Hi, we want our own toy quadcopter, with guards round its propellers and no camera. We sell online to teenagers and parents buying a first drone, who fly indoors or in a calm garden. Most of what comes back was broken in the parcel or in the first hour, so those are the two things to beat. Plan on 100,000 a year. It's flown from the 2.4 GHz gamepad we already have, and the pilot must be able to tell nose from tail.

Ready to fly, guards on, it has to go in our 320 x 320 x 100 mm box (inside sizes) with some padding. All-up mass should be 95 g. It runs at 3.7 V, hovers on about 11 W and stays up for 0.13 hours, a bit under eight minutes. Charging is on our USB lead with the two-pin BT2.0 socket, so the battery comes out by hand, without tools. It should bounce off a wall at half a metre a second and fly on, and take a flat drop of half a metre onto a hard floor without breaking the body. Whatever does break in a crash should be a cheap spare that people change at home with one small screwdriver.

It'll sell at around €35, so it must leave the factory at €8.50 or less, gamepad not counted. The maker is a toy moulding factory with hand assembly: screwdrivers, small presses, soldering. They won't mould a housing this size thinner than 0.9 mm, and every tool with a moving side slide has to be argued for.

**Design reasoning**

**What eight minutes on a small cell asks for**

The brief fixes 3.7 V, 11 W and 0.13 hours, so the battery is one lithium cell of about 11 W × 0.13 h / 3.7 V = 0.39 Ah. I take a 400 mAh pouch, 32 x 25 x 7 mm and 11 g. At 95 g each rotor would lift 0.23 N. My tally of the parts comes to about 109 g, though, so I size the drives for that: 0.109 × 9.81 / 4 = 0.27 N each.

The first choice is the propeller. Small ones straight on the motors are simplest. But ideal hovering power falls as the diameter grows: for 0.27 N it is about 1.7 W with a 60 mm propeller and 0.8 W with one of 124 mm. The small ones would halve the flight time, so I take 124 mm. With the rotors 105 mm from the middle, neighbours are 148.5 mm apart and the tips miss each other by 24 mm. The guards then bring the width to 290 mm. Filling the whole 320 mm would gain a tenth in diameter and leave no padding. This way the box has 15 mm on each side.

A 124 mm propeller needs about 3 mN m at 4,500 rpm to hover. The €8.50 rules out brushless motors, which need six switches each. A brushed coreless motor needs one. The 8 x 16.5 mm size runs at 50,000 rpm unloaded and gives about 0.68 mN m per ampere above its 0.15 A of friction. So it needs a reduction, and one spur stage is the cheapest: 10 teeth on 62, module 0.3, 6.2:1, at 10.8 mm centres. With 90 % efficiency, hovering takes 3 / 6.2 / 0.9 / 0.68 + 0.15 = 0.94 A in each motor. The switches are on for about 0.77 of the time, so the cell gives 2.9 A, or 3.1 A with lamps and logic. At 6,000 rpm, which takes a freshly charged cell, the propeller needs 5.4 mN m, which is 1.6 A, and lifts about 0.47 N. Four of them give just over 1.7 times the weight. Losses in cell and leads will bring that nearer 1.5, and a draining cell lower still, so it isn't shown that enough is left to steer by.

**Where the motor goes**

The gear lies flat in a round pod at the arm's end. The motor could stand above it or hang below. Above, the can would have to clear the gear, whose top is at 63.1 mm over the floor, and would end near 80 mm. The blade sweeps down to 79 mm there. So it hangs, pinion up, in a fin under the pod, where slots let air past it.

Gear centres matter more than anything else in the drive, so one nylon carrier holds both the motor and the rotor's lower bush. The upper bush sits in a turret of the upper shell, 11.7 mm higher, with the gear between them. Pins on the carrier locate both shells, and the same screws clamp shells and carrier together. The shaft is 2 mm hardened stainless steel, headed from wire, with a collar for the gear. Collar and gear hub leave 0.4 mm of end play between the bushes. Gear and pinion are acetal on nylon, a pair that runs dry.

**A body at the thinnest wall**

Body and arms are two X-shaped ABS shells that meet at a level seam. Separate arms would make smaller tools but add four joints where a crash bends hardest. ABS is stiff enough to keep the bushes in line, moulds glossy and takes glue at the lamps; polypropylene does none of these as well. The wall is the factory's 0.9 mm. The upper shell fills from its crown, so the plastic runs about 120 mm, or 130 times the wall. That is long, and the tool has to prove it.

**Bumps, landings and spares**

A full ring round each propeller would need 2.6 times as much rail. An arc of 138 degrees is enough against a flat wall, because the four arcs cover every outward direction between them. It leaves gaps for fingers and chair legs, though, so the full ring has to come after all. The rail's inner face is 7 mm outside the blade tips. Guards are polypropylene, which bends and comes back, and so are the propellers. Each guard sits on its pod with two pegs and one screw. One tool moulds the front pair in white and the rear pair in black.

The aircraft could stand on its fins, but then every landing knocks the motors' housings. The fins also reach only 15 mm below the belly, too little for a battery door to swing. Two polypropylene skids carry it instead, with legs splayed to the sides and a runner that arches between its two heels. Their pads have pegs and screw holes that point across the mould's opening, so this tool gets a slide. I accept it because pegs and one screw a leg make the skid a spare that anyone can change. Ribs in the belly tie each skid seat to its arm.

**Cell and wires**

The door hinges at the front of the belly and latches at the rear with a hairpin spring. It swings 96 degrees and clears the floor by about 2.6 mm, so it opens fully with the aircraft standing. A cradle over the cell makes the bay 34 mm long and 8.4 mm high, with soft foam at the top and front for a swollen or long cell. The BT2.0 socket hangs on a lead gripped by a fork on the cradle, so pulling the plug doesn't load the solder.

The flight board is 36 mm square and stands on the cradle over rubber washers, which take some of the vibration off the motion sensor. The power switch feeds only the regulator, about 40 mA, so a small slide switch rated at 0.5 A will do. The board measures each motor's current. Its firmware, still to be written, is to limit each motor to 1.8 A and stop all four if a rotor is blocked for 0.3 s. The motors' leads climb in grooves of the carrier and pass a fork in the arm that keeps them off the pinion. Their plugs are rated at 2 A.

**Going together**

Lenses, lamps, door, switch and cradle go into the lower shell, then the four drives, the geared shafts and the board. The upper shell drops over the shafts and is screwed from below. The propeller sleeves are pressed onto the shafts, with a rib in each fin backing the lower bush. Guards, propellers and skids follow, and the cell goes in last. The price of this order is that the pressed sleeves keep the four rotors captive in the upper shell. It lifts off with them after twelve screws, but on the way back four shafts and gears must find their bushes and pinions at once, so a worn motor is no job for most customers.

**Against the brief**

- Box: met as modelled, 290 x 290 x 90 mm, with 15 mm at the sides and 5 mm above and below. The full rings and the larger bay asked for below must stay within that height. Whether that much padding saves it in a dropped parcel is to be tested.
- Mass: missed, about 109 g against 95 g, still to be weighed. The shells alone are about 37 g at the thinnest wall allowed. The changes below add grams, so will you accept more mass and hovering power than you asked for? They also eat into the lift: at 120 g, say, full throttle gives 1.5 × 109 / 120 = 1.36 times the weight, and less as the cell drains. The lift left on a nearly empty cell must be worked out for the final mass, and steering tested there; if it falls short, the drives must be stronger.
- Hovering power: missed by a little at 109 g, 3.1 A × 3.7 V = 11.5 W, and by more with the added grams.
- Flight time: missed. 0.4 Ah / 3.1 A = 0.129 h, and that already uses the whole charge. To land with a fifth left, even 109 g needs 3.1 × 0.13 / 0.8 = 0.50 Ah. The added grams need more, so the cell and a larger bay must be sized for the final mass.
- Battery by hand, on the BT2.0 lead: met. I estimate 4 N to free the latch.
- Wall at 0.5 m/s: missed. I estimate that a guard's middle spoke touches the blade in a bump of 0.3 to 0.5 m/s, so there is no margin. The guard must be stiffened until spoke and rail both stay clear at 0.5 m/s with the final mass. A chair leg can also pass between two guards, through a gap of about 90 mm. The rail lies just below the blades, so it doesn't keep fingers out from above. Each rail must become a full ring at the level of the blades, which stops fingers from the side and leaves only about 7 mm between neighbours. The top stays open to fingers, and that hazard isn't settled: a blade's blow on a finger must be tested, and if it can injure, the rings need a grille on top, which would take some of the 5 mm left above in the box. The box must carry a warning as well.
- Flat drop of 0.5 m: missed. I estimate up to 44 MPa in the lower shell at 109 g, against a yield of 45. The stress grows with the root of the mass, so at 120 g, say, it is 44 × √(120 / 109) = 46 MPa, and the shell needs stronger ribs. A runner landing on a sill yields at about 13 N, so it must be made deeper than its 3.3 mm.
- Spares with one screwdriver: met for propellers, guards and skids, missed for a bent shaft or a cracked shell, which mean opening the body. The sleeves must grip lightly enough to be pulled off by hand with their propellers, so that the shafts stay in place when the upper shell comes off. Whether that grip holds in a crash is to be tested. The propeller comes off before its guard. Both hands of propeller fit every corner, so one or two raised pips show which belongs where.
- Nose from tail: met in daylight or a lit room. The red lamp shows only from the front, and the four lamps under the arms are alike, so from behind they would leave the pilot guessing. That is why the two front guards are white and the rear ones black. In the dark it is missed until the two rear lamps get a colour of their own.
- Your gamepad: to be tested. The board has a 2.4 GHz radio with a wire antenna, but its firmware must still learn the gamepad's signals.
- €8.50: not costed. Brushed motors with one switch each, moulded gears and a single gear stage serve it, but parts, moulding and assembly must be priced with all the changes in.
- 100,000 a year: suits moulds for every plastic piece, and only the skid's has a slide.

The model that follows doesn't yet have the stiffer guards with full rings, the stronger ribs, the deeper runners, the larger cell and bay, the rear lamps' own colour or the lighter grip of the sleeves. Please don't release it before they are all in and tested.

design.py (build123d, millimetres) builds the pieces and their assembly, and ends with product, the parts list, where each made piece names the folder of its shop programs. Its other words: bodies: what moves as one, the first standing still; joins: how the copies of a body hold; joints: a tree, each at 0 in the pose drawn; after: joints that move first; holds_by: the pair that keeps a setting, or hand, or load; stops: copies that meet at the end of a range; couples: gears, screws, belts and cables; cables: drawn only; order: each copy with the way it comes from, and how far; show: about six seconds of the product at work; limbs: a latch, tab or flap that bends as part of its piece; yearly: how many are made in a year; spec: the ratings, loads, sizes and flows of such a product; drives: what moves each axis; balances: it walks, flies, swims or balances. Part 1 of 2:

FILE: design.py
"""Toy quadcopter with four guards and two skids. The nose points to -y."""
import functools
import math

from build123d import *


BASE = (Align.CENTER, Align.CENTER, Align.MIN)
TOP = (Align.CENTER, Align.CENTER, Align.MAX)
DRAFT = 1.0
PLAY = 0.2  # clearance of pegs, spigots, pockets and glued seats
GRIP, CRUSH = 0.04, 0.2  # interference under a knurl's ridges, and on crush ribs of nylon (half of it in ABS)

# Layout. An arm's sizes are given along it (x, from the middle of the aircraft) and across it (y).
ARM = 105
ARM_ANGLES = (45, 135, 225, 315)
SEAM = 60
POD_TOP, POD_LOW, POD_R = 68.5, 56.5, 14.5
WALL, BELLY = 0.9, 53.2

# Half an arm, from the waist round to the pod's tip:
# spine x, rim x, rim y, top z, height and span of the raised spine, fullness above, bottom z, fullness below
HULL = [
    (0, 25, 25, 82.5, 9, 0.6, 3.2, BELLY, 3.4),
    (11, 31.5, 20.4, 82, 8.6, 0.58, 3.2, BELLY, 3.4),
    (25, 40, 17.2, 79.7, 7, 0.52, 3, BELLY, 3.2),
    (40, 49, 15, 76.7, 5.2, 0.48, 2.8, 54.2, 2.8),
    (54, 58.5, 13, 74.2, 3.7, 0.46, 2.7, 55.4, 2.8),
    (66, 68, 11.2, 72.1, 2.4, 0.46, 2.6, 56.2, 2.8),
    (76, 77, 9.8, 70.5, 1.3, 0.46, 2.6, POD_LOW, 3),
    (84, 84.5, 9, 69.3, 0.5, 0.46, 2.7, POD_LOW, 3.4),
    (90, 90.5, 9.4, 68.7, 0.1, 0.46, 2.9, POD_LOW, 3.7),
    (95, 95, 11.3, POD_TOP, 0, 0.46, 3.2, POD_LOW, 3.8),
    (99.5, 99.6, 13.5, POD_TOP, 0, 0.46, 3.5, POD_LOW, 3.8),
    (102.5, ARM, POD_R, POD_TOP, 0, 0.46, 3.7, POD_LOW, 3.8),
    (104, 110.5, 13.4, POD_TOP, 0, 0.46, 3.7, POD_LOW, 3.8),
    (105, 115.3, 10.3, POD_TOP, 0, 0.46, 3.7, POD_LOW, 3.8),
    (105.8, 118.4, 5.5, POD_TOP, 0, 0.46, 3.7, POD_LOW, 3.8),
    (106.5, ARM + POD_R, 0, POD_TOP, 0, 0.46, 3.7, POD_LOW, 3.8),
]
RIM = [row[1:3] for row in HULL]
CROWN = HULL[0][3]

# The fin under each pod: z, back x, front x, half width at the back, radius of the front
FOOT = [(38.3, 88.8, 99.4, 5.3, 4.4), (42, 88.65, 103.2, 5.55, 4.1), (47, 88.45, 107.8, 5.9, 3.9), (52, 88.25, 111.3, 6.25, 3.8), (58.4, 88, 114.2, 6.7, 3.7)]
FOOT_CORNER = 4

# Cooling slots and the eye on the nose
VENT_W = 1.2
ARM_VENTS = [(60 + 3 * k, 8.2 - 0.35 * k) for k in range(5)]
POD_VENTS = [(92, 5.2), (95.6, 6.8), (99.2, 8.4)]
FOOT_VENTS = [(92.8, 45, 8), (96.2, 47, 7.7), (99.6, 51, 7.4)]  # x, lower end, reach into the pod's floor
EYE_D, EYE_Y = 7.2, -35.8

# Tapping screws of 1.4 mm, which lock in the thread that they form, and their bosses
SCREW_D, HEAD_D, HEAD_H = 1.4, 2.7, 1.16
PILOT_D, CLEAR_D, WELL_D, BOSS_D, WELL_BOSS_D = 1.1, 1.6, 3.1, 3.2, 5
SHORT_SCREW, LONG_SCREW, SKID_SCREW, SCREW_SEAT = 5, 6, 8, 1.1
ROOT_X, ROOT_Z, TAIL_X, TIP_X = 47, 66, 84, 116.6
MOTOR_WIRE, LAMP_WIRE, POWER_WIRE = 0.8, 0.7, 1.1  # thin-walled leads of 26, 30 and 24 AWG
FORK_X, FORK_Y, FORK_GAP, FORK_TOP = 70, -2, 2 * MOTOR_WIRE, 61.6  # the fork that keeps the motor's leads off the pinion
SLOT_Y, SLOT_TOP = 2.75, 64.5  # a slot on each side of the root boss grips a pair of leads well below the screw joint
RIB_XS, RIB_TOP, LIP_L, LIP_H, LIP_GAP = (ROOT_X, FORK_X), 59.4, 3.5, 1.2, 0.25

# Drive: a coreless motor hangs in the fin and turns the gear in the pod, 62 : 10
MODULE, PINION_TEETH, GEAR_TEETH, SHIFT, DEDENDUM, BACKLASH = 0.3, 10, 62, 0.35, 1.4, 0.1
CENTRES = MODULE * (PINION_TEETH + GEAR_TEETH) / 2
DECK_LOW, DECK_TOP, CARRIER_LOW = 59.3, 60.3, 51.5
DOWEL_Y, DOWEL_D, DOWEL_L, DOWEL_PLAY = 11.6, 1.4, 1.2, 0.15  # the carrier's pins, which line up both shells and so both bushes
MOTOR_D, MOTOR_L, MOTOR_SHAFT_D, MOTOR_SHAFT_L = 8, 16.5, 1, 5  # size 816 coreless motor
MOTOR_BACK, KNURL_D = DECK_LOW - MOTOR_L, 1.08
GROOVE_R, GROOVE_ANGLE, GROOVE_LIP = 5.3, 131, 0.6  # two grooves on the carrier grip the motor's leads in the corners of the fin
# The rotor runs in one bush in the carrier and one in the turret. The shaft's collar and the gear's hub lie between them and set the end play.
TURRET_D, TURRET_BORE, TURRET_TOP = 8.4, 6, 72.9
BUSH_BORE, BUSH_D, BUSH_L, END_PLAY, SHAFT_HOLE = 2, 4, 2, 0.4, 2.8  # ISO 2795 bush
LOW_BUSH, TOP_BUSH, BUSH_FLOOR = DECK_TOP - BUSH_L, TURRET_TOP - WALL - BUSH_L, 57.3
JOURNAL_D, GEAR_SEAT_D, STEM_D, SHAFT_COLLAR_D, SHAFT_COLLAR_H = 1.96, 2.1, 1.7, 3.4, 0.6
SHAFT_LOW, GEAR_SEAT_TOP, SHAFT_TOP = 57.7, 66.5, 81
GEAR_LOW, GEAR_HUB_TOP = DECK_TOP + END_PLAY / 2 + SHAFT_COLLAR_H, TOP_BUSH - END_PLAY / 2
GEAR_W, WEB_D, GEAR_HUB_D, GEAR_FOOT_D = 2, 15.6, 3.8, 5.2
PINION_LOW, PINION_TOP, PINION_BORE = 60.6, 65, 0.99  # its blind bore stops on the end of the motor's shaft
SLEEVE_LOW, SLEEVE_TOP, SEAT_D, SEAT_FLAT, SEAT_PLAY = 73.4, 87.4, 4.3, 1.8, 0.15

# Propeller. A blade is cut to its plan from a twisted sheet. Sheet rows: radius, front edge y and z, width in plan, drop of the back edge
HUB_D, HUB_LOW, HUB_TOP, HUB_SEAT = 6.4, 75, 89.6, 88.8
BLADE = [(1.2, 2.6, 88.2, 18.5, 10.3), (63, 3.4, 89, 11, 2.3)]
BLADE_PLAN, BLADE_CORNER = [(1.5, 2.2), (62.2, 3), (61.5, -7), (7.5, -14.4), (1.5, -2.2)], 2.5
BLADE_T, CAMBER = (1.1, 0.7), 0.06  # thickness at root and tip
BLADE_EDGE = (0.55, 0.45)  # a land in place of a sharp edge
PROP_ANGLES, PROP_HANDS = (139, 44, 138, 41), (1, -1, 1, -1)
PIPS = {1: 1, -1: 2}  # by the rotor's hand: so many raised pips on a blade and on its arm pair them
PIP_D, PIP_H, PIP_PITCH, BLADE_PIP_X, ARM_PIP_X = 1, 0.3, 3, 12, 87

# Guard, about the rotor's axis. Rows: radius, level of the middle, depth, width of side spokes and rail, width and depth of the middle spoke
GUARD_R, GUARD_KNEE, GUARD_ANGLE, GUARD_CORNER, RAIL_W = 70, 50, 69, 4.5, 1.8
GUARD_RISE = [
    (0, 70.9, 4.6, 2.3, 2.3, 4.6), (GUARD_KNEE, 72.8, 3.8, 2.1, 2.1, 3.8), (53, 73, 3.8, 2.1, 2.1, 3.8), (57, 74.1, 4.1, 2.1, 2.1, 4.1),
    (63, 78.8, 4.8, 2.1, 2.3, 4.6), (66, 81.6, 4.7, 2, 3.6, 3.9), (68.8, 83.6, 4.4, RAIL_W, 8, 3.1), (75, 83.6, 4.4, RAIL_W, 20, 3.1),
]
GUARD_SEAT, COLLAR_H, LUG_R, LUG_D = 68.9, 4.6, 7.4, 5.2
PEG_D, PEG_L, GUARD_WELL = 2.1, 2.6, 2.1

# Skid, drawn lying: x along the aircraft, y up, z outward
# Each leg ends in a pad that lies across the aircraft: the splay presses its heel on the belly and pulls on the screw at its inner end.
SKID_X, SKID_Y, SKID_TOP, SKID_SCREW_X = 24, 25, 52.4, 17.5
SKID_PAD, SKID_HEEL_D, SKID_TOE_D = 3, 6.6, 5
SKID_RIB_END = ROOT_X / math.cos(math.radians(ARM_ANGLES[0])) - SKID_Y  # a rib in the belly ties each seat to its arm's cross rib and takes the landing's moment off the floor
SKID_SPLAY = [(-5, 52.6), (2, 51.4), (11, 49.6), (21, 45.4), (31, 38), (41, 29), (46, 25), (49, SKID_X), (60, SKID_X)]  # height, distance from the middle
SKID_LINE = [(SKID_Y, 51.4), (26, 45), (28.5, 38), (31.5, 29), (34.5, 20), (36.4, 12), (36.2, 6), (32, 1.93), (24, 3), (12, 5), (0, 6.2)]
SKID_W, SKID_T = 3.3, [(0, 3.6), (10, 3.7), (42, 4.8), (60, 4.8)]  # height, thickness in the way of the splay

# Battery bay, door and switch in the belly
BAY_HALF, BAY_FRONT, BAY_REAR = 13, -27.4, 27.4
CELL_W, CELL_L, CELL_T, CELL_FRONT, CELL_PLAY = 25, 32, 7, -18.8, 2  # size 702530 pouch cell with its protection board
BAY_MIDDLE = CELL_FRONT + (CELL_L - CELL_PLAY) / 2
PAD_L, PAD_W, ROOF_PAD, END_PAD = 16, 4, 2, 3  # soft foam, squeezed by a third, holds the cell on the door and the rear ribs and gives for a swollen or long one
DOOR_T, HINGE_Y, HINGE_Z, HINGE_D, HINGE_END, HINGE_TOP = 1.6, -24.6, 55.4, 2.6, 15.2, 56.7
HEEL_L, HEEL_H, HEEL_GAP, DOOR_SWING = 6.8, 2.1, 9.4, 96  # the door's two heels, which stop it against the cradle
LATCH_W, LATCH_T, LATCH_Y, LATCH_TOP, CATCH_Z, BARB, LATCH_BEND = 11, 1.5, 21.8, 67.6, 56.2, 0.8, 6.6  # a finger frees it with about 4 N
ROOF_LOW, CRADLE_WALL, CRADLE_SCREWS = 63.2, 1, [(17.8, -9.5), (-17.8, 9.5)]
POCKET_Y, GRIP_Y, GRIP_H, FINGER_GAP = 18.2, 20.5, 3, 15  # the connector's place behind the cell, the fork that grips its lead, and the gap for a finger
SWITCH_X, SWITCH_Z, SWITCH_SIZE, SWITCH_THROW, SWITCH_PITCH, KNOB = 18.4, 54.7, (3.7, 8.6, 3.6), 2, 2.5, 1.5  # SS-12D00 slide switch

# Lamps
LAMP_X, LAMP_Z, NOSE_LAMP_Y = 57, 59.4, -31.6  # back faces of the lenses
LENS_D, LENS_FLANGE_D, LENS_FLANGE, LENS_L, LED_D, LED_PITCH, LED_LEGS = 5.2, 6.6, 1, 5.3, 3, 2.5, 4  # 3 mm LED

# Flight board and its sockets
BOARD, BOARD_T, BOARD_Z, BOARD_HOLES, BOARD_CORNER = 36, 0.8, 66.5, 31.5, 2
DAMPER_D, DAMPER_T = 4, 0.8  # a washer of 1 mm, squeezed by a fifth
SOCKET_OUT, SOCKET_ALONG, SOCKET_PITCH, SOCKET_HOLE, SOCKET_SIZE, PLUG_TOP = 15.3, 9.5, 1.25, 0.5, (4.25, 3.2, 4.2), 5.6  # 1.25 mm PicoBlade
DRIVE_OUT, DRIVE_PITCH, DRIVE_HOLE, DRIVE_SIZE, DRIVE_OFFSET, DRIVE_TOP = 14.9, 2, 0.75, (5.9, 4.5, 6), -0.55, 8  # JST PH for the motors
POWER_Y, POWER_PITCH, POWER_HOLE = 14.9, 2, 1.1  # where the battery socket's lead is soldered to the board
POWER_SIZE, POWER_FLOOR, POWER_TOP = (5.9, 4.2, 9), 4.2, 15  # BT2.0 in-line battery connector
ANTENNA_AT, ANTENNA_D, ANTENNA_RISE, ANTENNA_RUN = (-15.3, 0), 0.6, 7, 24  # a quarter wave at 2.4 GHz
MOTOR_SOCKETS = [Rot(0, 0, angle - 45) * Pos(DRIVE_OUT, SOCKET_ALONG) * Rot(0, 0, 90) for angle in ARM_ANGLES]
LAMP_SOCKETS = [Rot(0, 0, angle - 45) * Pos(SOCKET_ALONG, SOCKET_OUT) * Rot(0, 0, 180) for angle in ARM_ANGLES]
NOSE_SOCKET, SWITCH_SOCKET = Pos(0, -SOCKET_OUT), Pos(SOCKET_OUT, 0) * Rot(0, 0, 90)
SOCKETS = [*LAMP_SOCKETS, NOSE_SOCKET, SWITCH_SOCKET]


def polar(radius, degrees, z=0.0):
    return Vector(radius * math.cos(math.radians(degrees)), radius * math.sin(math.radians(degrees)), z)


def hull_section(row, side, count=21):
    """Points of one section from the spine out to the rim; side 1 is the upper shell, -1 the lower."""
    spine, rim_x, rim_y, top, ridge, span, full_top, bottom, full_bottom = row
    depth, ridge, full = (top - ridge - SEAM, ridge, full_top) if side > 0 else (SEAM - bottom, 0, full_bottom)
    across = Vector(rim_x - spine, rim_y)
    lean = math.tan(math.radians(3 * DRAFT)) * depth / across.length
    fall = (between(HULL, spine + 1, 3) - between(HULL, abs(spine - 1), 3)) / 2 * across.X * (side > 0)  # a slanted section follows the spine's slope
    points = []
    for k in range(count):
        out, up = math.sin(k * math.pi / 2 / (count - 1)), abs(math.cos(k * math.pi / 2 / (count - 1)))
        size = (out**full + up**full) ** (-1 / full)
        out, up = out * size * (1 - lean * up * size), up * size
        height = depth * up + ridge * math.exp(-((out / span) ** 5)) * (k < count - 1) + fall * out * (1 - out) ** 2
        points.append(Vector(spine, 0, SEAM + side * height) + across * out)
    return points


def hull_net(side, wall, steps=5):
    """The sections with smooth ones between them, moved inward by wall. The net meets the waist and the tip squarely."""
    rows = [hull_section(row, side) for row in HULL]
    over_waist = lambda row: [Vector(p.Y, p.X, p.Z) for p in row]
    over_spine = lambda row: [Vector(p.X, -p.Y, p.Z) for p in row]
    ring, net = [over_waist(rows[1]), *rows, over_spine(rows[-2])], []
    for k in range(len(rows) - 1):
        for t in (i / steps for i in range(steps)):
            net.append([b + ((c - a) * t + (a * 2 - b * 5 + c * 4 - d) * t**2 + (b * 3 - a - c * 3 + d) * t**3) / 2 for a, b, c, d in zip(*ring[k : k + 4])])
    net = [[Vector(row[0].X, 0, row[0].Z), *row[1:]] for row in [*net, rows[-1]]]
    ring, moved = [over_waist(net[1]), *net, over_spine(net[-2])], []
    for before, row, after in zip(ring, ring[1:], ring[2:]):
        normals = [(after[j] - before[j]).cross(row[min(j + 1, len(row) - 1)] - row[j - 1]).normalized() * side for j in range(1, len(row))]
        normals = [Vector(normals[0].X * (row is not net[0]), 0, normals[0].Z).normalized(), *normals[:-1], Vector(normals[-1].X, normals[-1].Y).normalized()]
        moved.append([p - n * wall for p, n in zip(row, normals)])
    return moved


@functools.cache
def hull(side, wall=0.0):
    """The X-shaped body with its four pods on one side of the seam; with wall, the room inside it."""
    patch = Face.make_surface_from_array_of_points(hull_net(side, wall), tol=0.01, min_deg=3, max_deg=3)
    skin = [half.rotate(Axis.Z, angle) for angle in ARM_ANGLES for half in (patch, patch.mirror(Plane.XZ))]
    rim = Wire([min(face.edges(), key=lambda edge: abs(edge.position_at(0.5).Z - SEAM)) for face in skin])
    return Solid(Shell([*skin, Face(rim)])).fix()


def foot_outline(z, back, front, half, nose, wall):
    """A section of the fin: square-shouldered round the motor, tapering to a round front."""
    corner = FOOT_CORNER - wall
    back, front, half, nose = back + wall, front - 1.35 * wall, half - wall, nose - wall
    shoulder, tip = Vector(back + corner, half - corner, z), Vector(front - nose, 0, z)
    reach = tip - shoulder
    flank = math.degrees(math.atan2(reach.Y, reach.X) + math.acos((corner - nose) / reach.length))
    side = [Vector(back, shoulder.Y, z), shoulder + polar(corner, (180 + flank) / 2), shoulder + polar(corner, flank), tip + polar(nose, flank)]
    other = [Vector(p.X, -p.Y, z) for p in side]
    return Wire([
        Edge.make_line(other[0], side[0]), Edge.make_three_point_arc(*side[:3]), Edge.make_line(*side[2:]),
        Edge.make_three_point_arc(side[3], (front, 0, z), other[3]), Edge.make_line(other[3], other[2]), Edge.make_three_point_arc(*other[2::-1]),
    ])


@functools.cache
def foot(wall=0.0):
    """The fin that houses a motor; with wall, the room inside it."""
    low, high = FOOT[0], FOOT[-1]
    rows = [(low[0] + wall, low[1], low[2] + wall, *low[3:]), *FOOT[1:-1], (high[0] + wall, *high[1:])]
    with BuildPart() as fin:
        loft([Face(foot_outline(*row, wall)) for row in rows])
        fillet(fin.faces().sort_by(Axis.Z)[0].edges(), 1.5 - wall)
    return fin.part


def between(table, at, column=1):
    """The straight-line value of a table's column at a place in its first column."""
    for low, high in zip(table, table[1:]):
        if at <= high[0]:
            break
    return low[column] + (high[column] - low[column]) * (at - low[0]) / (high[0] - low[0])


def bar(path, step, sizes):
    """A rod with upright flanks and round edges over a flat path; sizes(point, way) gives its level, width and depth."""
    sections, count = [], max(round(path.length / step), 1)
    for k in range(count + 1):
        point, way = path.position_at(k / count), path.tangent_at(k / count)
        level, width, depth = sizes(point, way)
        outline = Wire.make_rect(width, depth)
        outline = outline.fillet_2d(min(0.38 * width, 0.32 * depth), outline.vertices())
        sections.append(Plane((point.X, point.Y, level), x_dir=(-way.Y, way.X, 0), z_dir=way) * outline)
    return Solid.make_loft(sections)


def post(x, y, tip, root, diameter, draft=DRAFT):
    """An upright pin of that diameter at the level tip, growing by the draft toward the level root."""
    plane = Plane((x, y, tip), z_dir=(0, 0, math.copysign(1, root - tip)))
    if not draft:
        return Solid.make_cylinder(diameter / 2, abs(root - tip), plane)
    return Solid.make_cone(diameter / 2, diameter / 2 + abs(root - tip) * math.tan(math.radians(draft)), abs(root - tip), plane)


def bore(x, y, mouth, end, diameter, lead_in=0.3):
    """An upright hole with a chamfered mouth."""
    way, r = math.copysign(1, end - mouth), diameter / 2
    outline = [(0, mouth - way * 0.2), (r + lead_in, mouth - way * 0.2), (r + lead_in, mouth), (r, mouth + way * lead_in), (r, end), (0, end)]
    return Solid.revolve(Plane.XZ * Face(Wire.make_polygon(outline)), 360, Axis.Z).translate((x, y, 0))


def rib(x, y, tip, root, length, width, turn=0.0, draft=DRAFT / 2):
    """An upright block of that size at the level tip, growing by the draft toward the level root."""
    grow = 2 * abs(root - tip) * math.tan(math.radians(draft))
    ends = [Pos(x, y, z) * Rot(0, 0, turn) * Wire.make_rect(length + more, width + more) for z, more in ((tip, 0), (root, grow))]
    return Solid.make_loft(ends, ruled=True)


def ribbed_seat(x, mouth, end, diameter, tight=CRUSH):
    """The room for a round part that is pressed between six crush ribs, which taper out at the mouth."""
    way, r = math.copysign(1, end - mouth), 0.4
    outline = [(0, mouth), (0.1, mouth), (r, mouth + way * 0.5), (r, end + way), (0, end + way)]
    crush = Solid.revolve(Plane.XZ * Face(Wire.make_polygon(outline)), 360, Axis.Z)
    ribs = [crush.translate(Vector(x, 0) + polar((diameter - tight) / 2 + r, angle)) for angle in range(30, 360, 60)]
    return post(x, 0, mouth, end, diameter + PLAY, 0).cut(*ribs)


def pip(point, normal):
    """A low raised dot, rooted a little under the face at that point."""
    root = 0.25
    return Solid.make_cone(PIP_D / 2 + PIP_H + root, PIP_D / 2, PIP_H + root, Plane(point - normal * root, z_dir=normal))


def on_arms(*shapes):
    """The shapes on each of the four arms."""
    return [shape.rotate(Axis.Z, angle) for angle in ARM_ANGLES for shape in shapes]


def along_nose(diameter, front, back):
    return Solid.make_cylinder(diameter / 2, back - front, Plane((0, front, SEAM), z_dir=(0, 1, 0)))


def eye_bezel(side):
    """The half of the ring round the nose lamp that belongs to the shell on that side."""
    return along_nose(EYE_D, EYE_Y, EYE_Y + 3).split(Plane.XY.offset(SEAM), Keep.TOP if side > 0 else Keep.BOTTOM)


def lugs():
    return [(ARM + p.X, p.Y) for p in (polar(LUG_R, angle) for angle in (0, -GUARD_ANGLE, GUARD_ANGLE))]


def skid_seats(x):
    return [(a * x, b * SKID_Y) for a in (1, -1) for b in (1, -1)]


def skid_pad(toe, heel):
    """The outline of a skid's pad, from the screw's middle to the leg's."""
    reach, small, large = heel - toe, SKID_TOE_D / 2, SKID_HEEL_D / 2
    way = math.degrees(math.atan2(reach.Y, reach.X))
    flank = math.degrees(math.acos((small - large) / reach.length))
    ends = [[heel + polar(large, way + turn) for turn in (-flank, 0, flank)], [toe + polar(small, way + turn) for turn in (flank, 180, -flank)]]
    return Face(Wire([Edge.make_three_point_arc(*ends[0]), Edge.make_line(ends[0][2], ends[1][0]), Edge.make_three_point_arc(*ends[1]), Edge.make_line(ends[1][2], ends[0][0])]))


@functools.cache
def upper_skin():
    with BuildPart() as seat:
        with BuildSketch(Plane.XY.offset(GUARD_SEAT)):
            with Locations((ARM, 0)):
                Circle(LUG_R - 0.2)
            with Locations(*lugs()):
                Circle(LUG_D / 2 - 0.2)
        extrude(amount=POD_TOP - WALL - GUARD_SEAT)
        add(post(ARM, 0, TURRET_TOP, GUARD_SEAT, TURRET_D - 0.2))
        chamfer(seat.faces().sort_by(Axis.Z)[-1].edges(), 0.3)
    with BuildPart() as skin:
        add(hull(1))
        add([*on_arms(seat.part), eye_bezel(1)])
        for angle, hand in zip(ARM_ANGLES, PROP_HANDS):
            add([pip(polar(x, angle, between(HULL, x, 3)), Vector(0, 0, 1)) for x in (ARM_PIP_X - k * PIP_PITCH for k in range(PIPS[hand]))])
    return skin.part


@functools.cache
def upper_fittings():
    """Screw bosses, peg sockets and the posts that take the carrier's pins, which hang from the upper shell."""
    screw_lug, *peg_lugs = lugs()
    with BuildPart() as arm:
        add([post(ROOT_X, 0, ROOT_Z, CROWN, BOSS_D, DRAFT / 2), post(TAIL_X, 0, DECK_TOP, CROWN, BOSS_D, DRAFT / 2), post(TIP_X, 0, DECK_TOP, CROWN, BOSS_D, DRAFT / 2)])
        add(rib(TIP_X + 2, 0, DECK_TOP, CROWN, 4, 2))
        add([post(*screw_lug, GUARD_SEAT - 4.5, CROWN, BOSS_D), rib(TIP_X - 2, 0, GUARD_SEAT - 4, CROWN, 3, 1.4)])
        add([post(*at, GUARD_SEAT - PEG_L, CROWN, PEG_D + 2 * WALL) for at in peg_lugs])
        for side in (1, -1):
            add([post(ARM, side * DOWEL_Y, DECK_TOP, CROWN, BOSS_D, DRAFT / 2), rib(ARM, side * (DOWEL_Y + 2), DECK_TOP, CROWN, 2, 4)])
            add(bore(ARM, side * DOWEL_Y, DECK_TOP, DECK_TOP + DOWEL_L + 0.2, DOWEL_D + DOWEL_PLAY), mode=Mode.SUBTRACT)
            add(post(ARM, side * DOWEL_Y, DECK_TOP + SHORT_SCREW, DECK_TOP, DOWEL_D - 0.1), mode=Mode.SUBTRACT)
        add([bore(x, 0, z, z + SHORT_SCREW, PILOT_D) for x, z in ((ROOT_X, ROOT_Z), (TAIL_X, DECK_TOP), (TIP_X, DECK_TOP))], mode=Mode.SUBTRACT)
    return on_arms(*arm.solids())


@functools.cache
def upper_openings():
    """Cooling slots, the shaft's hole and the guard's holes, all formed from outside."""
    screw_lug, *peg_lugs = lugs()
    with BuildPart() as vents:
        with BuildSketch(Plane.XY.offset(SEAM + 3)):
            with Locations(*((x, side * y) for x, y in ARM_VENTS for side in (1, -1))):
                SlotOverall(3, VENT_W, rotation=90)
            with Locations(*((x, side * y) for x, y in POD_VENTS for side in (1, -1))):
                SlotOverall(2.6, VENT_W + 0.2, rotation=90)
        extrude(amount=12)
    holes = [post(ARM, 0, TOP_BUSH + BUSH_L, CROWN, SHAFT_HOLE), bore(*screw_lug, GUARD_SEAT, GUARD_SEAT - 5, PILOT_D)]
    return on_arms(*vents.solids(), *holes, *(bore(*at, GUARD_SEAT, GUARD_SEAT - PEG_L - 0.5, PEG_D) for at in peg_lugs))


@functools.cache
def upper_notches():
    """The seat of the bush in each turret and the upper half of the nose lamp's seat, formed from inside."""
    with BuildPart() as turret:
        add([post(ARM, 0, TOP_BUSH, POD_TOP - 1.5, TURRET_BORE), ribbed_seat(ARM, TOP_BUSH, TOP_BUSH + BUSH_L, BUSH_D, CRUSH / 2)])
    return [*on_arms(turret.part), along_nose(LENS_D + PLAY, EYE_Y - 0.5, EYE_Y + 3)]


def make_upper_shell():
    with BuildPart() as shell:
        add(upper_skin())
        add(hull(1, WALL).cut(*upper_fittings()), mode=Mode.SUBTRACT)
        add([*upper_openings(), *upper_notches()], mode=Mode.SUBTRACT)
    return shell.part


@functools.cache
def lower_skin():
    with BuildPart() as skin:
        add(hull(-1))
        add([*on_arms(foot()), eye_bezel(-1)])
        with BuildSketch(Plane.XY.offset(SKID_TOP)):
            add([skid_pad(Vector(toe), Vector(heel)) for toe, heel in zip(skid_seats(SKID_SCREW_X), skid_seats(SKID_X))])
        extrude(amount=2.2)
    return skin.part


@functools.cache
def lower_room():
    return hull(-1, WALL).fuse(*on_arms(foot(WALL)))


@functools.cache
def lower_fittings():
    """Bosses, ribs, lips and seats that stand in the lower shell."""
    floor, step = BELLY - 1, ROOF_LOW - 1.3
    with BuildPart() as arm:
        add([post(ROOT_X, 0, ROOT_Z + 0.8, floor, WELL_BOSS_D + 0.2), post(TAIL_X, 0, DECK_LOW, floor, WELL_BOSS_D), post(TIP_X, 0, DECK_LOW, POD_LOW, WELL_BOSS_D)])
        add(rib(TIP_X + 2, 0, DECK_LOW, POD_LOW, 4, 4))
        add(post(ROOT_X, 0, ROOT_Z, ROOT_Z + 1, BOSS_D + PLAY, 8), mode=Mode.SUBTRACT)
        add(post(LAMP_X, 0, LAMP_Z - LENS_FLANGE, floor, LENS_D + PLAY + 2 * WALL))
        for side in (1, -1):
            add([post(ARM, side * DOWEL_Y, DECK_LOW, POD_LOW, BOSS_D + 0.2), rib(ARM, side * (DOWEL_Y + 2), DECK_LOW, POD_LOW, 2.6, 4)])
            add(bore(ARM, side * DOWEL_Y, DECK_LOW, DECK_LOW - DOWEL_L - 0.1, DOWEL_D + PLAY, 0.2), mode=Mode.SUBTRACT)
        add(rib(ARM, 0, BUSH_FLOOR - 0.1, FOOT[0][0], WALL, 11))  # backs the lower bush when the sleeve is pressed on, and in a crash
        add([rib(ROOT_X, side * (SLOT_Y + 2 * wire + 0.5), SLOT_TOP, floor, 2, 1) for side, wire in ((1, LAMP_WIRE), (-1, MOTOR_WIRE))])
        add(rib(ARM - CENTRES - 3.2, 0, MOTOR_BACK - 0.3, FOOT[0][0] + WALL / 2, 5, WALL))
        add([rib(FORK_X, FORK_Y + side * (FORK_GAP + 1) / 2, FORK_TOP, floor, WALL + 0.2, 1) for side in (1, -1)])
        for x in RIB_XS:
            half, slant = between(RIM, x), math.degrees(math.atan2(between(RIM, x + 2) - between(RIM, x - 2), 4))
            add(rib(x, 0, RIB_TOP, floor, WALL, 2 * half - 2))
            for side in (1, -1):
                lip = Vector(x, side * half) - polar(WALL + LIP_GAP + WALL / 2, side * (slant + 90))
                root = lip + polar(WALL, side * (slant + 90))
                add([rib(lip.X, lip.Y, SEAM + LIP_H, floor, LIP_L, WALL, side * slant), rib(root.X, root.Y, SEAM, floor, LIP_L - 0.4, 2 * WALL, side * slant)])
    with BuildPart() as belly:
        add([post(*at, SKID_TOP + SKID_SCREW - SKID_PAD + 1.6, floor, BOSS_D) for at in skid_seats(SKID_SCREW_X)])
        add([post(*at, SKID_TOP + PEG_L + 1.3, floor, PEG_D + 2 * WALL) for at in skid_seats(SKID_X)])
        add([rib(*at, RIB_TOP, floor, SKID_RIB_END - SKID_SCREW_X, WALL) for at in skid_seats((SKID_SCREW_X + SKID_RIB_END) / 2)])
        for x, y in CRADLE_SCREWS:
            add([post(x, y, ROOF_LOW, step, BOSS_D), post(x, y, step, floor, BOSS_D + 0.4), rib(x, y - math.copysign(2.9, y), step, floor, WALL, 3.6)])
        add([bore(*at, ROOF_LOW, ROOF_LOW - SHORT_SCREW, PILOT_D) for at in CRADLE_SCREWS], mode=Mode.SUBTRACT)
        add([rib(side * (HINGE_END - 0.25), HINGE_Y, HINGE_TOP, floor, 3.6, HINGE_D + 3.6) for side in (1, -1)])
        add(rib(0, BAY_REAR + 0.4, CATCH_Z, floor, LATCH_W + 2, 2))
        add(rib(SWITCH_X, 0, SWITCH_Z + 2.6, floor, SWITCH_SIZE[0] + PLAY + 2 * WALL, SWITCH_SIZE[1] + PLAY + 2 * WALL))
        add(rib(SWITCH_X, 0, SWITCH_Z, SEAM, SWITCH_SIZE[0] + PLAY, SWITCH_SIZE[1] + PLAY, draft=0), mode=Mode.SUBTRACT)
        add(rib(0, NOSE_LAMP_Y - 1.5, SEAM, floor, LENS_FLANGE_D + 2, 5))
    return [*on_arms(*arm.solids()), *belly.solids()]


@functools.cache
def lower_openings():
    """Screw wells, lamp seats, the door's opening and the holes for skids and switch, all formed from outside."""
    below, holes = SKID_TOP - 1, []
    for x, seat in ((ROOT_X, ROOT_Z), (TAIL_X, DECK_LOW), (TIP_X, DECK_LOW)):
        holes.append(post(x, 0, seat - SCREW_SEAT, below, WELL_D, DRAFT / 2).fuse(post(x, 0, seat - SCREW_SEAT, seat + 0.3, CLEAR_D, 0)))
    holes = on_arms(*holes, post(LAMP_X, 0, LAMP_Z, below, LENS_D + PLAY, 0))
    holes += [bore(*at, SKID_TOP, SKID_TOP + SKID_SCREW - SKID_PAD + 0.6, PILOT_D) for at in skid_seats(SKID_SCREW_X)]
    holes += [bore(*at, SKID_TOP, SKID_TOP + PEG_L + 0.3, PEG_D) for at in skid_seats(SKID_X)]
    holes.append(rib(0, (BAY_FRONT + BAY_REAR) / 2, HINGE_TOP + 0.4, below, 2 * BAY_HALF, BAY_REAR - BAY_FRONT, draft=0))
    return [*holes, rib(SWITCH_X, 0, SWITCH_Z + 0.4, below, KNOB + 0.5, KNOB + SWITCH_THROW + 0.6, draft=0)]


@functools.cache
def lower_notches():
    """The fins' cooling slots, the door's hinge seats and the nose lamp's seat, all formed from inside."""
    slots = []
    for x, low, reach in FOOT_VENTS:
        flank = between(FOOT, low, 3) + 0.1
        for side in (1, -1):
            ends = [Pos(x, side * (out + 2) / 2, z) * Wire.make_rect(width, out - 2) for z, out, width in ((low, flank, VENT_W - 0.2), (DECK_LOW - 0.8, reach, VENT_W + 0.1))]
            slots.append(Solid.make_loft(ends, ruled=True))
    with BuildPart() as hinge:
        with BuildSketch(Plane.YZ.offset(BAY_HALF - 0.5)):
            with Locations((HINGE_Y, HINGE_Z + 1)):
                SlotCenterToCenter(2, HINGE_D, rotation=90)
        extrude(amount=HINGE_END - BAY_HALF + 0.5)
        mirror(about=Plane.YZ)
    groove = along_nose(LENS_FLANGE_D + PLAY, NOSE_LAMP_Y - LENS_FLANGE, NOSE_LAMP_Y + PLAY)
    return [*on_arms(*slots), *hinge.solids(), groove.fuse(along_nose(LENS_D + PLAY, EYE_Y - 0.5, NOSE_LAMP_Y + 1.5))]


def make_lower_shell():
    proud = [top for part in lower_fittings() if part.bounding_box().max.Z > SEAM + 0.1 for top in part.solids()[0].intersect(post(0, 0, SEAM, CROWN, 3 * ARM, 0))]
    with BuildPart() as shell:
        add(lower_skin())
        add(lower_room().cut(*lower_fittings()), mode=Mode.SUBTRACT)
        add(proud)
        add(lower_openings(), mode=Mode.SUBTRACT)
        add(lower_notches(), mode=Mode.SUBTRACT)
    return shell.part


def latch_width():
    return rib(0, LATCH_Y, LATCH_TOP + 1, BELLY - 2, LATCH_W - 0.3, 20, draft=DRAFT)


def make_battery_door():
    half, knuckle, leg, ledge = BAY_HALF - PLAY, HINGE_Z - BELLY, BAY_REAR - PLAY, CATCH_Z
    inner, heel_top, heel_end, bend = BELLY + DOOR_T, HINGE_Z + HEEL_H, HINGE_Y - HEEL_L, LATCH_TOP - LATCH_T
    with BuildPart() as latch:
        with BuildSketch(Plane.YZ):
            Polygon(
                (LATCH_Y, BELLY), (LATCH_Y + LATCH_T, BELLY), (LATCH_Y + LATCH_T + 0.15, bend), (leg - LATCH_T - 1.2, bend), (leg - LATCH_T, BELLY - 1.4), (leg, BELLY - 1.4),
                (leg - 0.1, ledge), (BAY_REAR + BARB, ledge), (BAY_REAR + BARB, ledge + 0.6), (leg - 0.6, ledge + 5.6), (leg - 1.35, LATCH_TOP - 0.5),
                (leg - 1.85, LATCH_TOP), (LATCH_Y + 0.65, LATCH_TOP), (LATCH_Y + 0.15, LATCH_TOP - 0.5), align=None,
            )
        extrude(amount=LATCH_W, both=True)
        add(latch_width(), mode=Mode.INTERSECT)
    with BuildPart() as door:
        with BuildSketch(Plane.YZ):
            with BuildLine():
                Polyline((HINGE_Y, BELLY), (leg, BELLY), (leg, inner), (HINGE_Y + knuckle, inner), (HINGE_Y + 0.3, heel_top), (heel_end, heel_top),
                         (heel_end, HINGE_Z + 0.75), (HINGE_Y - 3, HINGE_Z), (HINGE_Y - knuckle, HINGE_Z))
                CenterArc((HINGE_Y, HINGE_Z), knuckle, 180, 90)
            make_face()
        extrude(amount=half, both=True)
        with BuildSketch(Plane.YZ):
            with Locations((HINGE_Y, HINGE_Z)):
                Circle((HINGE_D - PLAY) / 2)
        extrude(amount=HINGE_END - PLAY, both=True)
        with BuildSketch(Plane.XY.offset(BELLY)):
            with Locations((0, LATCH_Y + LATCH_T)):
                Rectangle(LATCH_W + 2.4, 10, align=(Align.CENTER, Align.MIN))
            with Locations((0, HINGE_Y - knuckle)):
                Rectangle(HEEL_GAP, HEEL_L, align=(Align.CENTER, Align.MAX))
            with Locations((0, 2.5)), GridLocations(4.4, 0, 5, 1):
                SlotOverall(19, 1.6, rotation=90)
        extrude(amount=heel_top - BELLY, mode=Mode.SUBTRACT)
        add(latch.part)
    return door.part


def make_battery_cradle():
    roof, rear, front = ROOF_LOW + CRADLE_WALL, CELL_FRONT + CELL_L, CELL_FRONT - CELL_PLAY
    side_x, nose = BAY_HALF + PLAY + CRADLE_WALL / 2, HINGE_Y - HINGE_D / 2 - 0.8
    stop = HINGE_Y + (polar(HEEL_L, 180 - DOOR_SWING) + polar(HEEL_H, 90 - DOOR_SWING)).X
    keeper_x, keeper_l, keeper_y = (side_x + SWITCH_X + 1.2) / 2, SWITCH_X + 1.2 - side_x, SWITCH_SIZE[1] / 2 - 0.6
    tail, prongs = GRIP_Y + POWER_WIRE / 2 + CRADLE_WALL + 0.3, [GRIP_Y + side * (POWER_WIRE + CRADLE_WALL) / 2 for side in (1, -1)]
    with BuildPart() as cradle:
        with BuildSketch(Plane.XY.offset(ROOF_LOW)):
            with Locations((0, nose - 0.1)):
                Rectangle(2 * side_x + CRADLE_WALL + 0.2, rear + CRADLE_WALL - nose + 0.3, align=(Align.CENTER, Align.MIN))
            with Locations((side_x, rear), (-side_x, rear)):
                Rectangle(CRADLE_WALL + 0.2, tail - rear + 0.1, align=(Align.CENTER, Align.MIN))
            for x, y in ((a * BOARD_HOLES / 2, b * BOARD_HOLES / 2) for a in (1, -1) for b in (1, -1)):
                SlotCenterPoint((x * 0.87, y * 0.87), (x, y), 4.4)
            for x, y in CRADLE_SCREWS:
                SlotCenterPoint((x * 0.88, y), (x, y), 5.8)
            with Locations((keeper_x, 0)), GridLocations(0, 2 * keeper_y, 1, 2):
                Rectangle(keeper_l + 0.2, CRADLE_WALL + 0.2)
            with Locations((0, BAY_MIDDLE)), GridLocations(0, 18.5, 1, 2):
                RectangleRounded(23, 13.5, 2, mode=Mode.SUBTRACT)
            with Locations((0, stop - 0.1)):
                Rectangle(2 * BAY_HALF + PLAY, 6, align=(Align.CENTER, Align.MAX), mode=Mode.SUBTRACT)
        extrude(amount=CRADLE_WALL)
        add([rib(side * side_x, (nose + tail) / 2, HINGE_TOP + 0.05, ROOF_LOW, CRADLE_WALL, tail - nose) for side in (1, -1)])
        add(rib(0, (stop + front) / 2, HINGE_TOP + 1.3, ROOF_LOW, 2 * side_x, front - stop - 0.06))
        add([rib(side * (FINGER_GAP / 2 + 2.5), rear + CRADLE_WALL / 2 + 0.07, BELLY + DOOR_T + 0.1, ROOF_LOW, 5, CRADLE_WALL) for side in (1, -1)])
        add([rib(-side_x, y, roof + GRIP_H, roof, CRADLE_WALL, CRADLE_WALL) for y in prongs])
        add([rib(side * 12.7, rear + CRADLE_WALL / 2, HINGE_TOP + 0.5, ROOF_LOW, 2, CRADLE_WALL - 0.1) for side in (1, -1)])
        add([rib(keeper_x, side * keeper_y, SWITCH_Z + SWITCH_SIZE[2] + PLAY, ROOF_LOW, keeper_l, CRADLE_WALL) for side in (1, -1)])
        with Locations((0, 0, ROOF_LOW)), Locations(*CRADLE_SCREWS):
            Cylinder(2.7, 1, align=TOP)
            Cylinder((BOSS_D + PLAY) / 2, 1, align=TOP, mode=Mode.SUBTRACT)
            Hole(CLEAR_D / 2)
        with Locations((0, 0, roof)), GridLocations(BOARD_HOLES, BOARD_HOLES, 2, 2):
            Cone(DAMPER_D / 2, DAMPER_D / 2 - 0.1, BOARD_Z - DAMPER_T - roof, align=BASE)
            Cylinder(BOSS_D / 2 + 0.2, CRADLE_WALL + 1, align=TOP)
            Hole(PILOT_D / 2)
    return cradle.part


def make_motor_carrier():
    motor, tube = -CENTRES, MOTOR_D + 1.6
    lips = [Pos(motor, 0) * Rot(0, 0, side * GROOVE_ANGLE) * Pos(GROOVE_R - 0.3, way * (MOTOR_WIRE + 0.1 + GROOVE_LIP) / 2) for side in (1, -1) for way in (1, -1)]
    with BuildPart() as carrier:
        with BuildSketch(Plane.XY.offset(DECK_LOW)):
            with Locations((motor, 0)):
                Circle(tube / 2 + 0.1)
            with Locations(*lips):
                Rectangle(1.34, GROOVE_LIP + 0.14)
            SlotCenterPoint(((TAIL_X - ARM + motor) / 2, 0), (motor, 0), 4.6)
            SlotCenterPoint((motor / 2, 0), (0, 0), BUSH_D + 2.2)
            SlotCenterPoint(((TIP_X - ARM) / 2, 0), (0, 0), BOSS_D + 0.2)
            SlotCenterToCenter(2 * DOWEL_Y, BOSS_D, rotation=90)
            with Locations((TAIL_X - ARM, 0), (TIP_X - ARM, 0)):
                Circle(CLEAR_D / 2, mode=Mode.SUBTRACT)
        extrude(amount=DECK_TOP - DECK_LOW)
        add([post(motor, 0, CARRIER_LOW, DECK_LOW, tube, 0.6), post(0, 0, BUSH_FLOOR, DECK_LOW, BUSH_D + 1.8)])
        add([rib(0, 0, CARRIER_LOW, DECK_LOW, 1.2, GROOVE_LIP).moved(place) for place in lips])
        add(rib(motor / 2 + 1, 0, BUSH_FLOOR + 0.2, DECK_LOW, 5, 1))
        with Locations((0, 0, (DECK_LOW + DECK_TOP) / 2)), GridLocations(0, 2 * DOWEL_Y, 1, 2):
            Cylinder(DOWEL_D / 2, DECK_TOP - DECK_LOW + 2 * DOWEL_L)
        chamfer(carrier.edges(Select.LAST).filter_by(lambda edge: not DECK_LOW - 1 < edge.center().Z < DECK_TOP + 1), 0.3)
        add([ribbed_seat(motor, CARRIER_LOW, DECK_LOW, MOTOR_D), post(motor, 0, DECK_LOW, DECK_TOP, 4.8, 0)], mode=Mode.SUBTRACT)
        add([ribbed_seat(0, DECK_TOP, LOW_BUSH, BUSH_D), post(0, 0, BUSH_FLOOR, LOW_BUSH, SHAFT_HOLE, 0)], mode=Mode.SUBTRACT)
    return carrier.part


def teeth(count, shift, thinned=0.0):
    """The outline of a 20 degree involute spur gear, with a tooth on +x."""
    angle, pitch = math.radians(20), MODULE * count / 2
    base, tip, root = pitch * math.cos(angle), pitch + MODULE * (1 + shift), pitch - MODULE * (DEDENDUM - shift)
    involute = lambda a: math.tan(a) - a
    thick = MODULE * (math.pi / 2 + 2 * shift * math.tan(angle)) - thinned
    half = lambda r: math.degrees(thick / 2 / pitch + involute(angle) - involute(math.acos(min(base / r, 1))))
    start, edges = max(base, root), []
    for k in range(count):
        at = 360 * k / count
        for side in (-1, 1):
            edges.append(Edge.make_three_point_arc(*(polar(r, at + side * half(r)) for r in (start, (start + tip) / 2, tip))))
            if root < base:
                edges.append(Edge.make_line(*(polar(r, at + side * half(base)) for r in (root, base))))
        edges.append(Edge.make_line(polar(tip, at - half(tip)), polar(tip, at + half(tip))))
        edges.append(Edge.make_line(polar(root, at + half(start)), polar(root, at + 360 / count - half(start))))
    return Face(Wire(edges))


def make_gear():
    with BuildPart() as gear:
        extrude(Pos(0, 0, GEAR_LOW) * teeth(GEAR_TEETH, -SHIFT, BACKLASH), GEAR_W, dir=(0, 0, 1))
        with Locations((0, 0, GEAR_LOW), (0, 0, GEAR_LOW + GEAR_W)):
            Cylinder(WEB_D / 2, GEAR_W - WALL, mode=Mode.SUBTRACT)
        with Locations((0, 0, GEAR_LOW + GEAR_W)), PolarLocations(5.2, 5):
            Hole(1.8)
        add([post(0, 0, GEAR_HUB_TOP, GEAR_LOW + GEAR_W / 2, GEAR_HUB_D, DRAFT / 2), post(0, 0, GEAR_LOW, GEAR_LOW + GEAR_W / 2, GEAR_FOOT_D)])
        add(bore(0, 0, GEAR_LOW, GEAR_HUB_TOP, GEAR_SEAT_D - GRIP), mode=Mode.SUBTRACT)
    return gear.part


def make_pinion():
    with BuildPart() as pinion:
        extrude(Pos(0, 0, PINION_LOW) * teeth(PINION_TEETH, SHIFT), PINION_TOP - PINION_LOW, dir=(0, 0, 1))
        add(post(0, 0, PINION_LOW, DECK_LOW + MOTOR_SHAFT_L, PINION_BORE, 0), mode=Mode.SUBTRACT)
        chamfer(pinion.faces().sort_by(Axis.Z)[0].inner_wires()[0].edges(), 0.15)
    return pinion.part


def shaft_profile(journal=JOURNAL_D):
    """Radius and height up the rotor shaft: lower journal, collar, gear seat, upper journal and stem.
    Each is thinner than the one below it from the collar on, so that neither gear nor bush touches the stem's knurl on its way down."""
    run, collar, seat, stem, under = journal / 2, SHAFT_COLLAR_D / 2, GEAR_SEAT_D / 2, STEM_D / 2, GEAR_LOW - SHAFT_COLLAR_H
    return [
        (0, SHAFT_LOW), (JOURNAL_D / 2 - 0.3, SHAFT_LOW), (run, SHAFT_LOW + 0.4), (run, under), (collar, under), (collar, GEAR_LOW), (seat, GEAR_LOW), (seat, GEAR_SEAT_TOP),
        (run, GEAR_SEAT_TOP + 0.3), (run, TURRET_TOP - 0.3), (stem, TURRET_TOP + 0.2), (stem, SHAFT_TOP - 0.4), (stem - 0.2, SHAFT_TOP), (0, SHAFT_TOP),
    ]


def make_rotor_shaft():
    # The knurls on the gear's seat and on the stem stand 0.04 proud and are drawn plain
    with BuildPart() as shaft:
        with BuildSketch(Plane.XZ):
            Polygon(*shaft_profile(), align=None)
        revolve(axis=Axis.Z)
    return shaft.part


def driving_seat(play):
    """The tapered seat with one flat by which the sleeve drives the propeller."""
    with BuildPart() as seat:
        add(post(0, 0, SLEEVE_TOP, HUB_LOW - PLAY - 0.1, SEAT_D - 0.25 - play, 0.6))
        split(bisect_by=Plane((SEAT_FLAT - play / 2, 0, HUB_LOW), z_dir=polar(1, 0, math.tan(math.radians(0.6)))), keep=Keep.BOTTOM)
    return seat.part


def make_propeller_sleeve():
    with BuildPart() as sleeve:
        add([driving_seat(SEAT_PLAY), post(0, 0, SLEEVE_LOW, HUB_LOW - PLAY, SEAT_D + 1, 0)])
        chamfer(sleeve.faces().sort_by(Axis.Z)[-1].edges(), 0.3)
        add([post(0, 0, SLEEVE_LOW, SHAFT_TOP, STEM_D - GRIP, 0), post(0, 0, SHAFT_TOP, SLEEVE_TOP, PILOT_D, 0)], mode=Mode.SUBTRACT)
        chamfer(sleeve.faces().sort_by(Axis.Z)[0].inner_wires()[0].edges(), 0.3)
    return sleeve.part


def blade_line(row, hand, lift=0.0, crown=0.0):
    """Front edge, middle and back edge of a section of the blade's sheet; hand 1 turns anticlockwise."""
    radius, lead, high, chord, drop = row
    steep = math.hypot(1, drop / chord)
    return [Vector(radius, hand * (lead - chord * t), high - drop * t + steep * (lift + (t == 0.5) * (CAMBER * chord + crown))) for t in (0, 0.5, 1)]


def propeller(hand):
    sections = []
    for row, edge, thick in zip(BLADE, BLADE_EDGE, BLADE_T):
        over, under = (blade_line(row, hand, way * edge / 2, way * (thick - edge) / 2) for way in (1, -1))
        sections.append(Face(Wire([Edge.make_three_point_arc(*over), Edge.make_line(over[2], under[2]), Edge.make_three_point_arc(*under[::-1]), Edge.make_line(under[0], over[0])])))
    with BuildPart() as blade:
        loft(sections, ruled=True)
        with BuildSketch(Plane.XY.offset(HUB_LOW)) as plan:
            Polygon(*[(x, hand * y) for x, y in BLADE_PLAN][::-hand], align=None)
            fillet(plan.vertices().filter_by(lambda corner: corner.X > HUB_D), BLADE_CORNER)
        extrude(amount=HUB_TOP - HUB_LOW + 2, mode=Mode.INTERSECT)
        for x in (BLADE_PIP_X + k * PIP_PITCH for k in range(PIPS[hand])):
            add(pip(*max(blade.part.find_intersection_points(Axis((x, -hand * HUB_D / 2, 0), (0, 0, 1))), key=lambda hit: hit[0].Z)))
    with BuildPart() as prop:
        add(post(0, 0, HUB_LOW, HUB_TOP - 3, HUB_D - 0.3, 0.74))
        add(post(0, 0, HUB_TOP - 3, HUB_TOP, 2 * prop.faces().sort_by(Axis.Z)[-1].edge().radius, 0))
        chamfer(prop.faces().sort_by(Axis.Z)[-1].edges(), 0.4)
        with PolarLocations(0, 2):
            add(blade.part)
        add(driving_seat(0), mode=Mode.SUBTRACT)
        add(post(0, 0, HUB_LOW + 0.9, HUB_LOW, SEAT_D - 1.1, 45), mode=Mode.SUBTRACT)
        with Locations((0, 0, HUB_TOP)):
            CounterBoreHole(CLEAR_D / 2, WELL_D / 2, HUB_TOP - HUB_SEAT)
    return prop.part


def make_propeller_a():
    return propeller(1)


def make_propeller_b():
    return propeller(-1)

def make_guard():
    turn_at = GUARD_ANGLE - math.degrees(math.asin(GUARD_CORNER / (GUARD_R - GUARD_CORNER)))
    spoke_end = math.sqrt((GUARD_R - GUARD_CORNER) ** 2 - GUARD_CORNER**2)
    with BuildLine() as climb:
        Line(polar(GUARD_KNEE, GUARD_ANGLE), polar(spoke_end, GUARD_ANGLE))
        RadiusArc(polar(spoke_end, GUARD_ANGLE), polar(GUARD_R, turn_at), GUARD_CORNER)
    size = lambda point, column: between(GUARD_RISE, point.length, column)
    outer = lambda p, way: (size(p, 1), size(p, 3), size(p, 2))
    middle = lambda p, way: (size(p, 1), size(p, 4), size(p, 5))
    flat = bar(Edge.make_line((LUG_R, 0), (GUARD_KNEE, 0)), GUARD_KNEE, outer)
    side = [flat.rotate(Axis.Z, GUARD_ANGLE), bar(climb.wire(), 2, outer)]
    with BuildPart() as guard:
        with BuildSketch(Plane.XZ.rotated((0, 0, -turn_at))):
            with Locations((GUARD_R, GUARD_RISE[-1][1])):
                RectangleRounded(RAIL_W, GUARD_RISE[-1][2], 0.38 * RAIL_W)
        revolve(axis=Axis.Z, revolution_arc=2 * turn_at)
        for part in (bar(Edge.make_line((GUARD_KNEE, 0), (GUARD_R - 0.3, 0)), 2, middle), flat, *side[::-1], *(half.mirror(Plane.XZ) for half in side[::-1])):
            add(part)
        with BuildSketch(Plane.XY.offset(GUARD_SEAT)):
            Circle(LUG_R)
            with PolarLocations(LUG_R, 3, -GUARD_ANGLE, 3 * GUARD_ANGLE):
                Circle(LUG_D / 2)
            Circle(TURRET_D / 2 + 0.1, mode=Mode.SUBTRACT)
            Polygon((0, 0), (-10, 12), (-10, -12), align=None, mode=Mode.SUBTRACT)
        extrude(amount=COLLAR_H)
        with Locations(*(polar(LUG_R, angle, GUARD_SEAT) for angle in (-GUARD_ANGLE, GUARD_ANGLE))):
            Cylinder((PEG_D - PLAY) / 2, PEG_L, align=TOP)
        chamfer(guard.faces().group_by(Axis.Z)[0].edges(), 0.3)
        with Locations((LUG_R, 0, GUARD_SEAT + COLLAR_H)):
            CounterBoreHole(CLEAR_D / 2, WELL_D / 2, GUARD_WELL, COLLAR_H + 1)
        with Locations(*(polar(LUG_R, angle, GUARD_SEAT + COLLAR_H) for angle in (-GUARD_ANGLE, GUARD_ANGLE))):
            Hole(PEG_D / 2, GUARD_WELL)
    return guard.part


def skid_splay(height):
    return sum(between(SKID_SPLAY, height + k) for k in (-2, 0, 2)) / 3


def make_skid():
    path = Edge.make_spline([Vector(*p) for p in SKID_LINE], [Vector(0, -1), Vector(-1, 0)], scale=False)
    sizes = lambda p, way: (skid_splay(p.Y), SKID_W, between(SKID_T, p.Y) * math.hypot(1, 0.35 * way.Y * (skid_splay(p.Y + 1) - skid_splay(p.Y - 1))))
    under = Plane((SKID_Y, SKID_TOP, 0), x_dir=(1, 0, 0), z_dir=(0, -1, 0))
    with BuildPart() as pad:
        with BuildSketch(under):
            add(skid_pad(Vector(0, SKID_SCREW_X), Vector(0, SKID_X)))
            with Locations((0, SKID_SCREW_X)):
                Circle(CLEAR_D / 2, mode=Mode.SUBTRACT)
        extrude(amount=SKID_PAD + 1)
        split(bisect_by=Plane((0, SKID_TOP - SKID_PAD, SKID_SCREW_X), z_dir=(0, 1, math.tan(math.radians(0.7 * DRAFT)))))
        with BuildSketch(under):
            with Locations((0, SKID_X)):
                Circle((PEG_D - PLAY) / 2)
        extrude(amount=-PEG_L)
        chamfer(pad.faces().sort_by(Axis.Y)[-1].edges(), 0.3)
    with BuildPart() as skid:
        add([bar(path, 3, sizes), pad.part])
        mirror(about=Plane.YZ)
    return skid.part


def make_lens():
    barrel, seat = LENS_L - 1.5, (LED_D + PLAY) / 2
    with BuildPart() as lens:
        with BuildSketch(Plane.XZ):
            with BuildLine():
                Polyline((0, LENS_L), (0, LENS_L - 1), (seat - 0.6, LENS_L - 1), (seat, LENS_L - 2), (seat, 0.3), (seat + 0.3, 0), (LENS_FLANGE_D / 2, 0),
                         (LENS_FLANGE_D / 2, LENS_FLANGE), (LENS_D / 2, LENS_FLANGE), (LENS_D / 2, barrel))
                TangentArc((0, LENS_L), (LENS_D / 2, barrel), tangent=(1, 0))
            make_face()
        revolve(axis=Axis.Z)
    return lens.part


def socket_pins(place, pitch=SOCKET_PITCH, z=0.0):
    """Where the two pins of a socket lie."""
    return [(place * Pos(side * pitch / 2, 0, z)).position for side in (-1, 1)]


def make_flight_board():
    with BuildPart() as board:
        with BuildSketch():
            RectangleRounded(BOARD, BOARD, BOARD_CORNER)
            with GridLocations(BOARD_HOLES, BOARD_HOLES, 2, 2):
                Circle(CLEAR_D / 2, mode=Mode.SUBTRACT)
            with Locations(ANTENNA_AT):
                Circle(ANTENNA_D / 2 + 0.05, mode=Mode.SUBTRACT)
            with Locations(*(pin for place in SOCKETS for pin in socket_pins(place))):
                Circle(SOCKET_HOLE / 2, mode=Mode.SUBTRACT)
            with Locations(*(pin for place in MOTOR_SOCKETS for pin in socket_pins(place, DRIVE_PITCH))):
                Circle(DRIVE_HOLE / 2, mode=Mode.SUBTRACT)
            with Locations(*socket_pins(Pos(0, POWER_Y), POWER_PITCH)):
                Circle(POWER_HOLE / 2, mode=Mode.SUBTRACT)
        extrude(amount=BOARD_T)
    return board.part


# Bought parts


def make_motor():
    with BuildPart() as can:
        Cylinder(MOTOR_D / 2, MOTOR_L, align=TOP)
        chamfer(can.edges().filter_by(GeomType.CIRCLE), 0.3)
        Cylinder(1.2, 0.4, align=BASE)
        Cylinder(MOTOR_SHAFT_D / 2 + 0.02, 2 * (MOTOR_L - 3), mode=Mode.SUBTRACT)
    return can.part


def make_motor_shaft():
    with BuildPart() as shaft:
        add(post(0, 0, MOTOR_SHAFT_L, 3.1 - MOTOR_L, MOTOR_SHAFT_D, 0))
        chamfer(shaft.faces().sort_by(Axis.Z)[-1].edges(), 0.15)
        with BuildSketch(Plane.XY.offset(PINION_LOW - DECK_LOW + 0.5)):
            with PolarLocations(KNURL_D / 2 - 0.12, 8):
                RegularPolygon(0.12, 4)
        extrude(amount=2.5)
    return shaft.part


def ring(bore, outside, length):
    with BuildPart() as part:
        Cylinder(outside / 2, length, align=BASE)
        Hole(bore / 2)
    return part.part


def make_bush():
    with BuildPart() as bush:
        add(ring(BUSH_BORE, BUSH_D, BUSH_L))
        chamfer(bush.edges().filter_by(GeomType.CIRCLE), 0.15)
    return bush.part


def make_damper():
    return ring(SCREW_D + 0.1, DAMPER_D, DAMPER_T)


def make_screw(length):
    with BuildPart() as screw:
        with BuildSketch(Plane.XZ):
            Polygon((0, -length), (0.15, -length), (SCREW_D / 2, 0.8 * SCREW_D - length), (SCREW_D / 2, 0), (HEAD_D / 2, 0), (HEAD_D / 2, 0.67), (0.95, HEAD_H), (0, HEAD_H), align=None)
        revolve(axis=Axis.Z)
        with Locations((0, 0, HEAD_H)), PolarLocations(0, 2, 0, 180):
            Box(1.5, 0.35, 0.7, align=TOP, mode=Mode.SUBTRACT)
    return screw.part


def make_led():
    with BuildPart() as led:
        Cylinder(1.9, 1, align=BASE)
        Cylinder(LED_D / 2, 3.66, align=BASE)
        with Locations((0, 0, 3.66)):
            Sphere(LED_D / 2, arc_size1=0, align=BASE)
        with GridLocations(LED_PITCH, 0, 2, 1):
            Box(0.5, 0.5, LED_LEGS, align=TOP)
    return led.part


def make_cell():
    with BuildPart() as cell:
        Box(CELL_W, CELL_L, CELL_T, align=(Align.CENTER, Align.MIN, Align.MIN))
        fillet(cell.edges().filter_by(Axis.Y), 1.5)
    return cell.part


def foam(thickness):
    with BuildPart() as pad:
        Box(PAD_L, PAD_W, thickness, align=TOP)
    return pad.part


def make_foam_pad():
    return foam(ROOF_PAD)


def make_end_pad():
    return foam(END_PAD)


def make_switch():
    with BuildPart() as switch:
        Box(*SWITCH_SIZE, align=BASE)
        Box(KNOB + 0.2, KNOB + SWITCH_THROW, 1, align=BASE, mode=Mode.SUBTRACT)
        with Locations((0, 0, 1)):
            Box(2.7, 4 + SWITCH_THROW, 1.4, align=BASE, mode=Mode.SUBTRACT)
        with Locations((0, 0, SWITCH_SIZE[2])), GridLocations(0, SWITCH_PITCH, 1, 3):
            Box(0.4, 0.7, 2.5, align=BASE)
    return switch.part


def make_slider():
    with BuildPart() as slider:
        with Locations((0, 0, 1.05)):
            Box(2.6, 4, 1.3, align=BASE)
            Box(KNOB, KNOB, 4, align=TOP)
    return slider.part


def socket(length, width, height, pitch, pin=0.0, offset=0.0, floor=1.2):
    """A shrouded two-pin socket with a keyway; with pin, a header for the board."""
    with BuildPart() as part:
        with Locations((0, offset)):
            Box(length, width, height, align=BASE)
        if pin:
            with GridLocations(pitch, 0, 2, 1):
                Cylinder(pin / 2, BOARD_T + 0.8, align=TOP)
        with Locations((0, offset, floor)):
            Box(length - 1, width - 1, height, align=BASE, mode=Mode.SUBTRACT)
            Box(1.2, width, height, align=(Align.CENTER, Align.MIN, Align.MIN), mode=Mode.SUBTRACT)
    return part.part
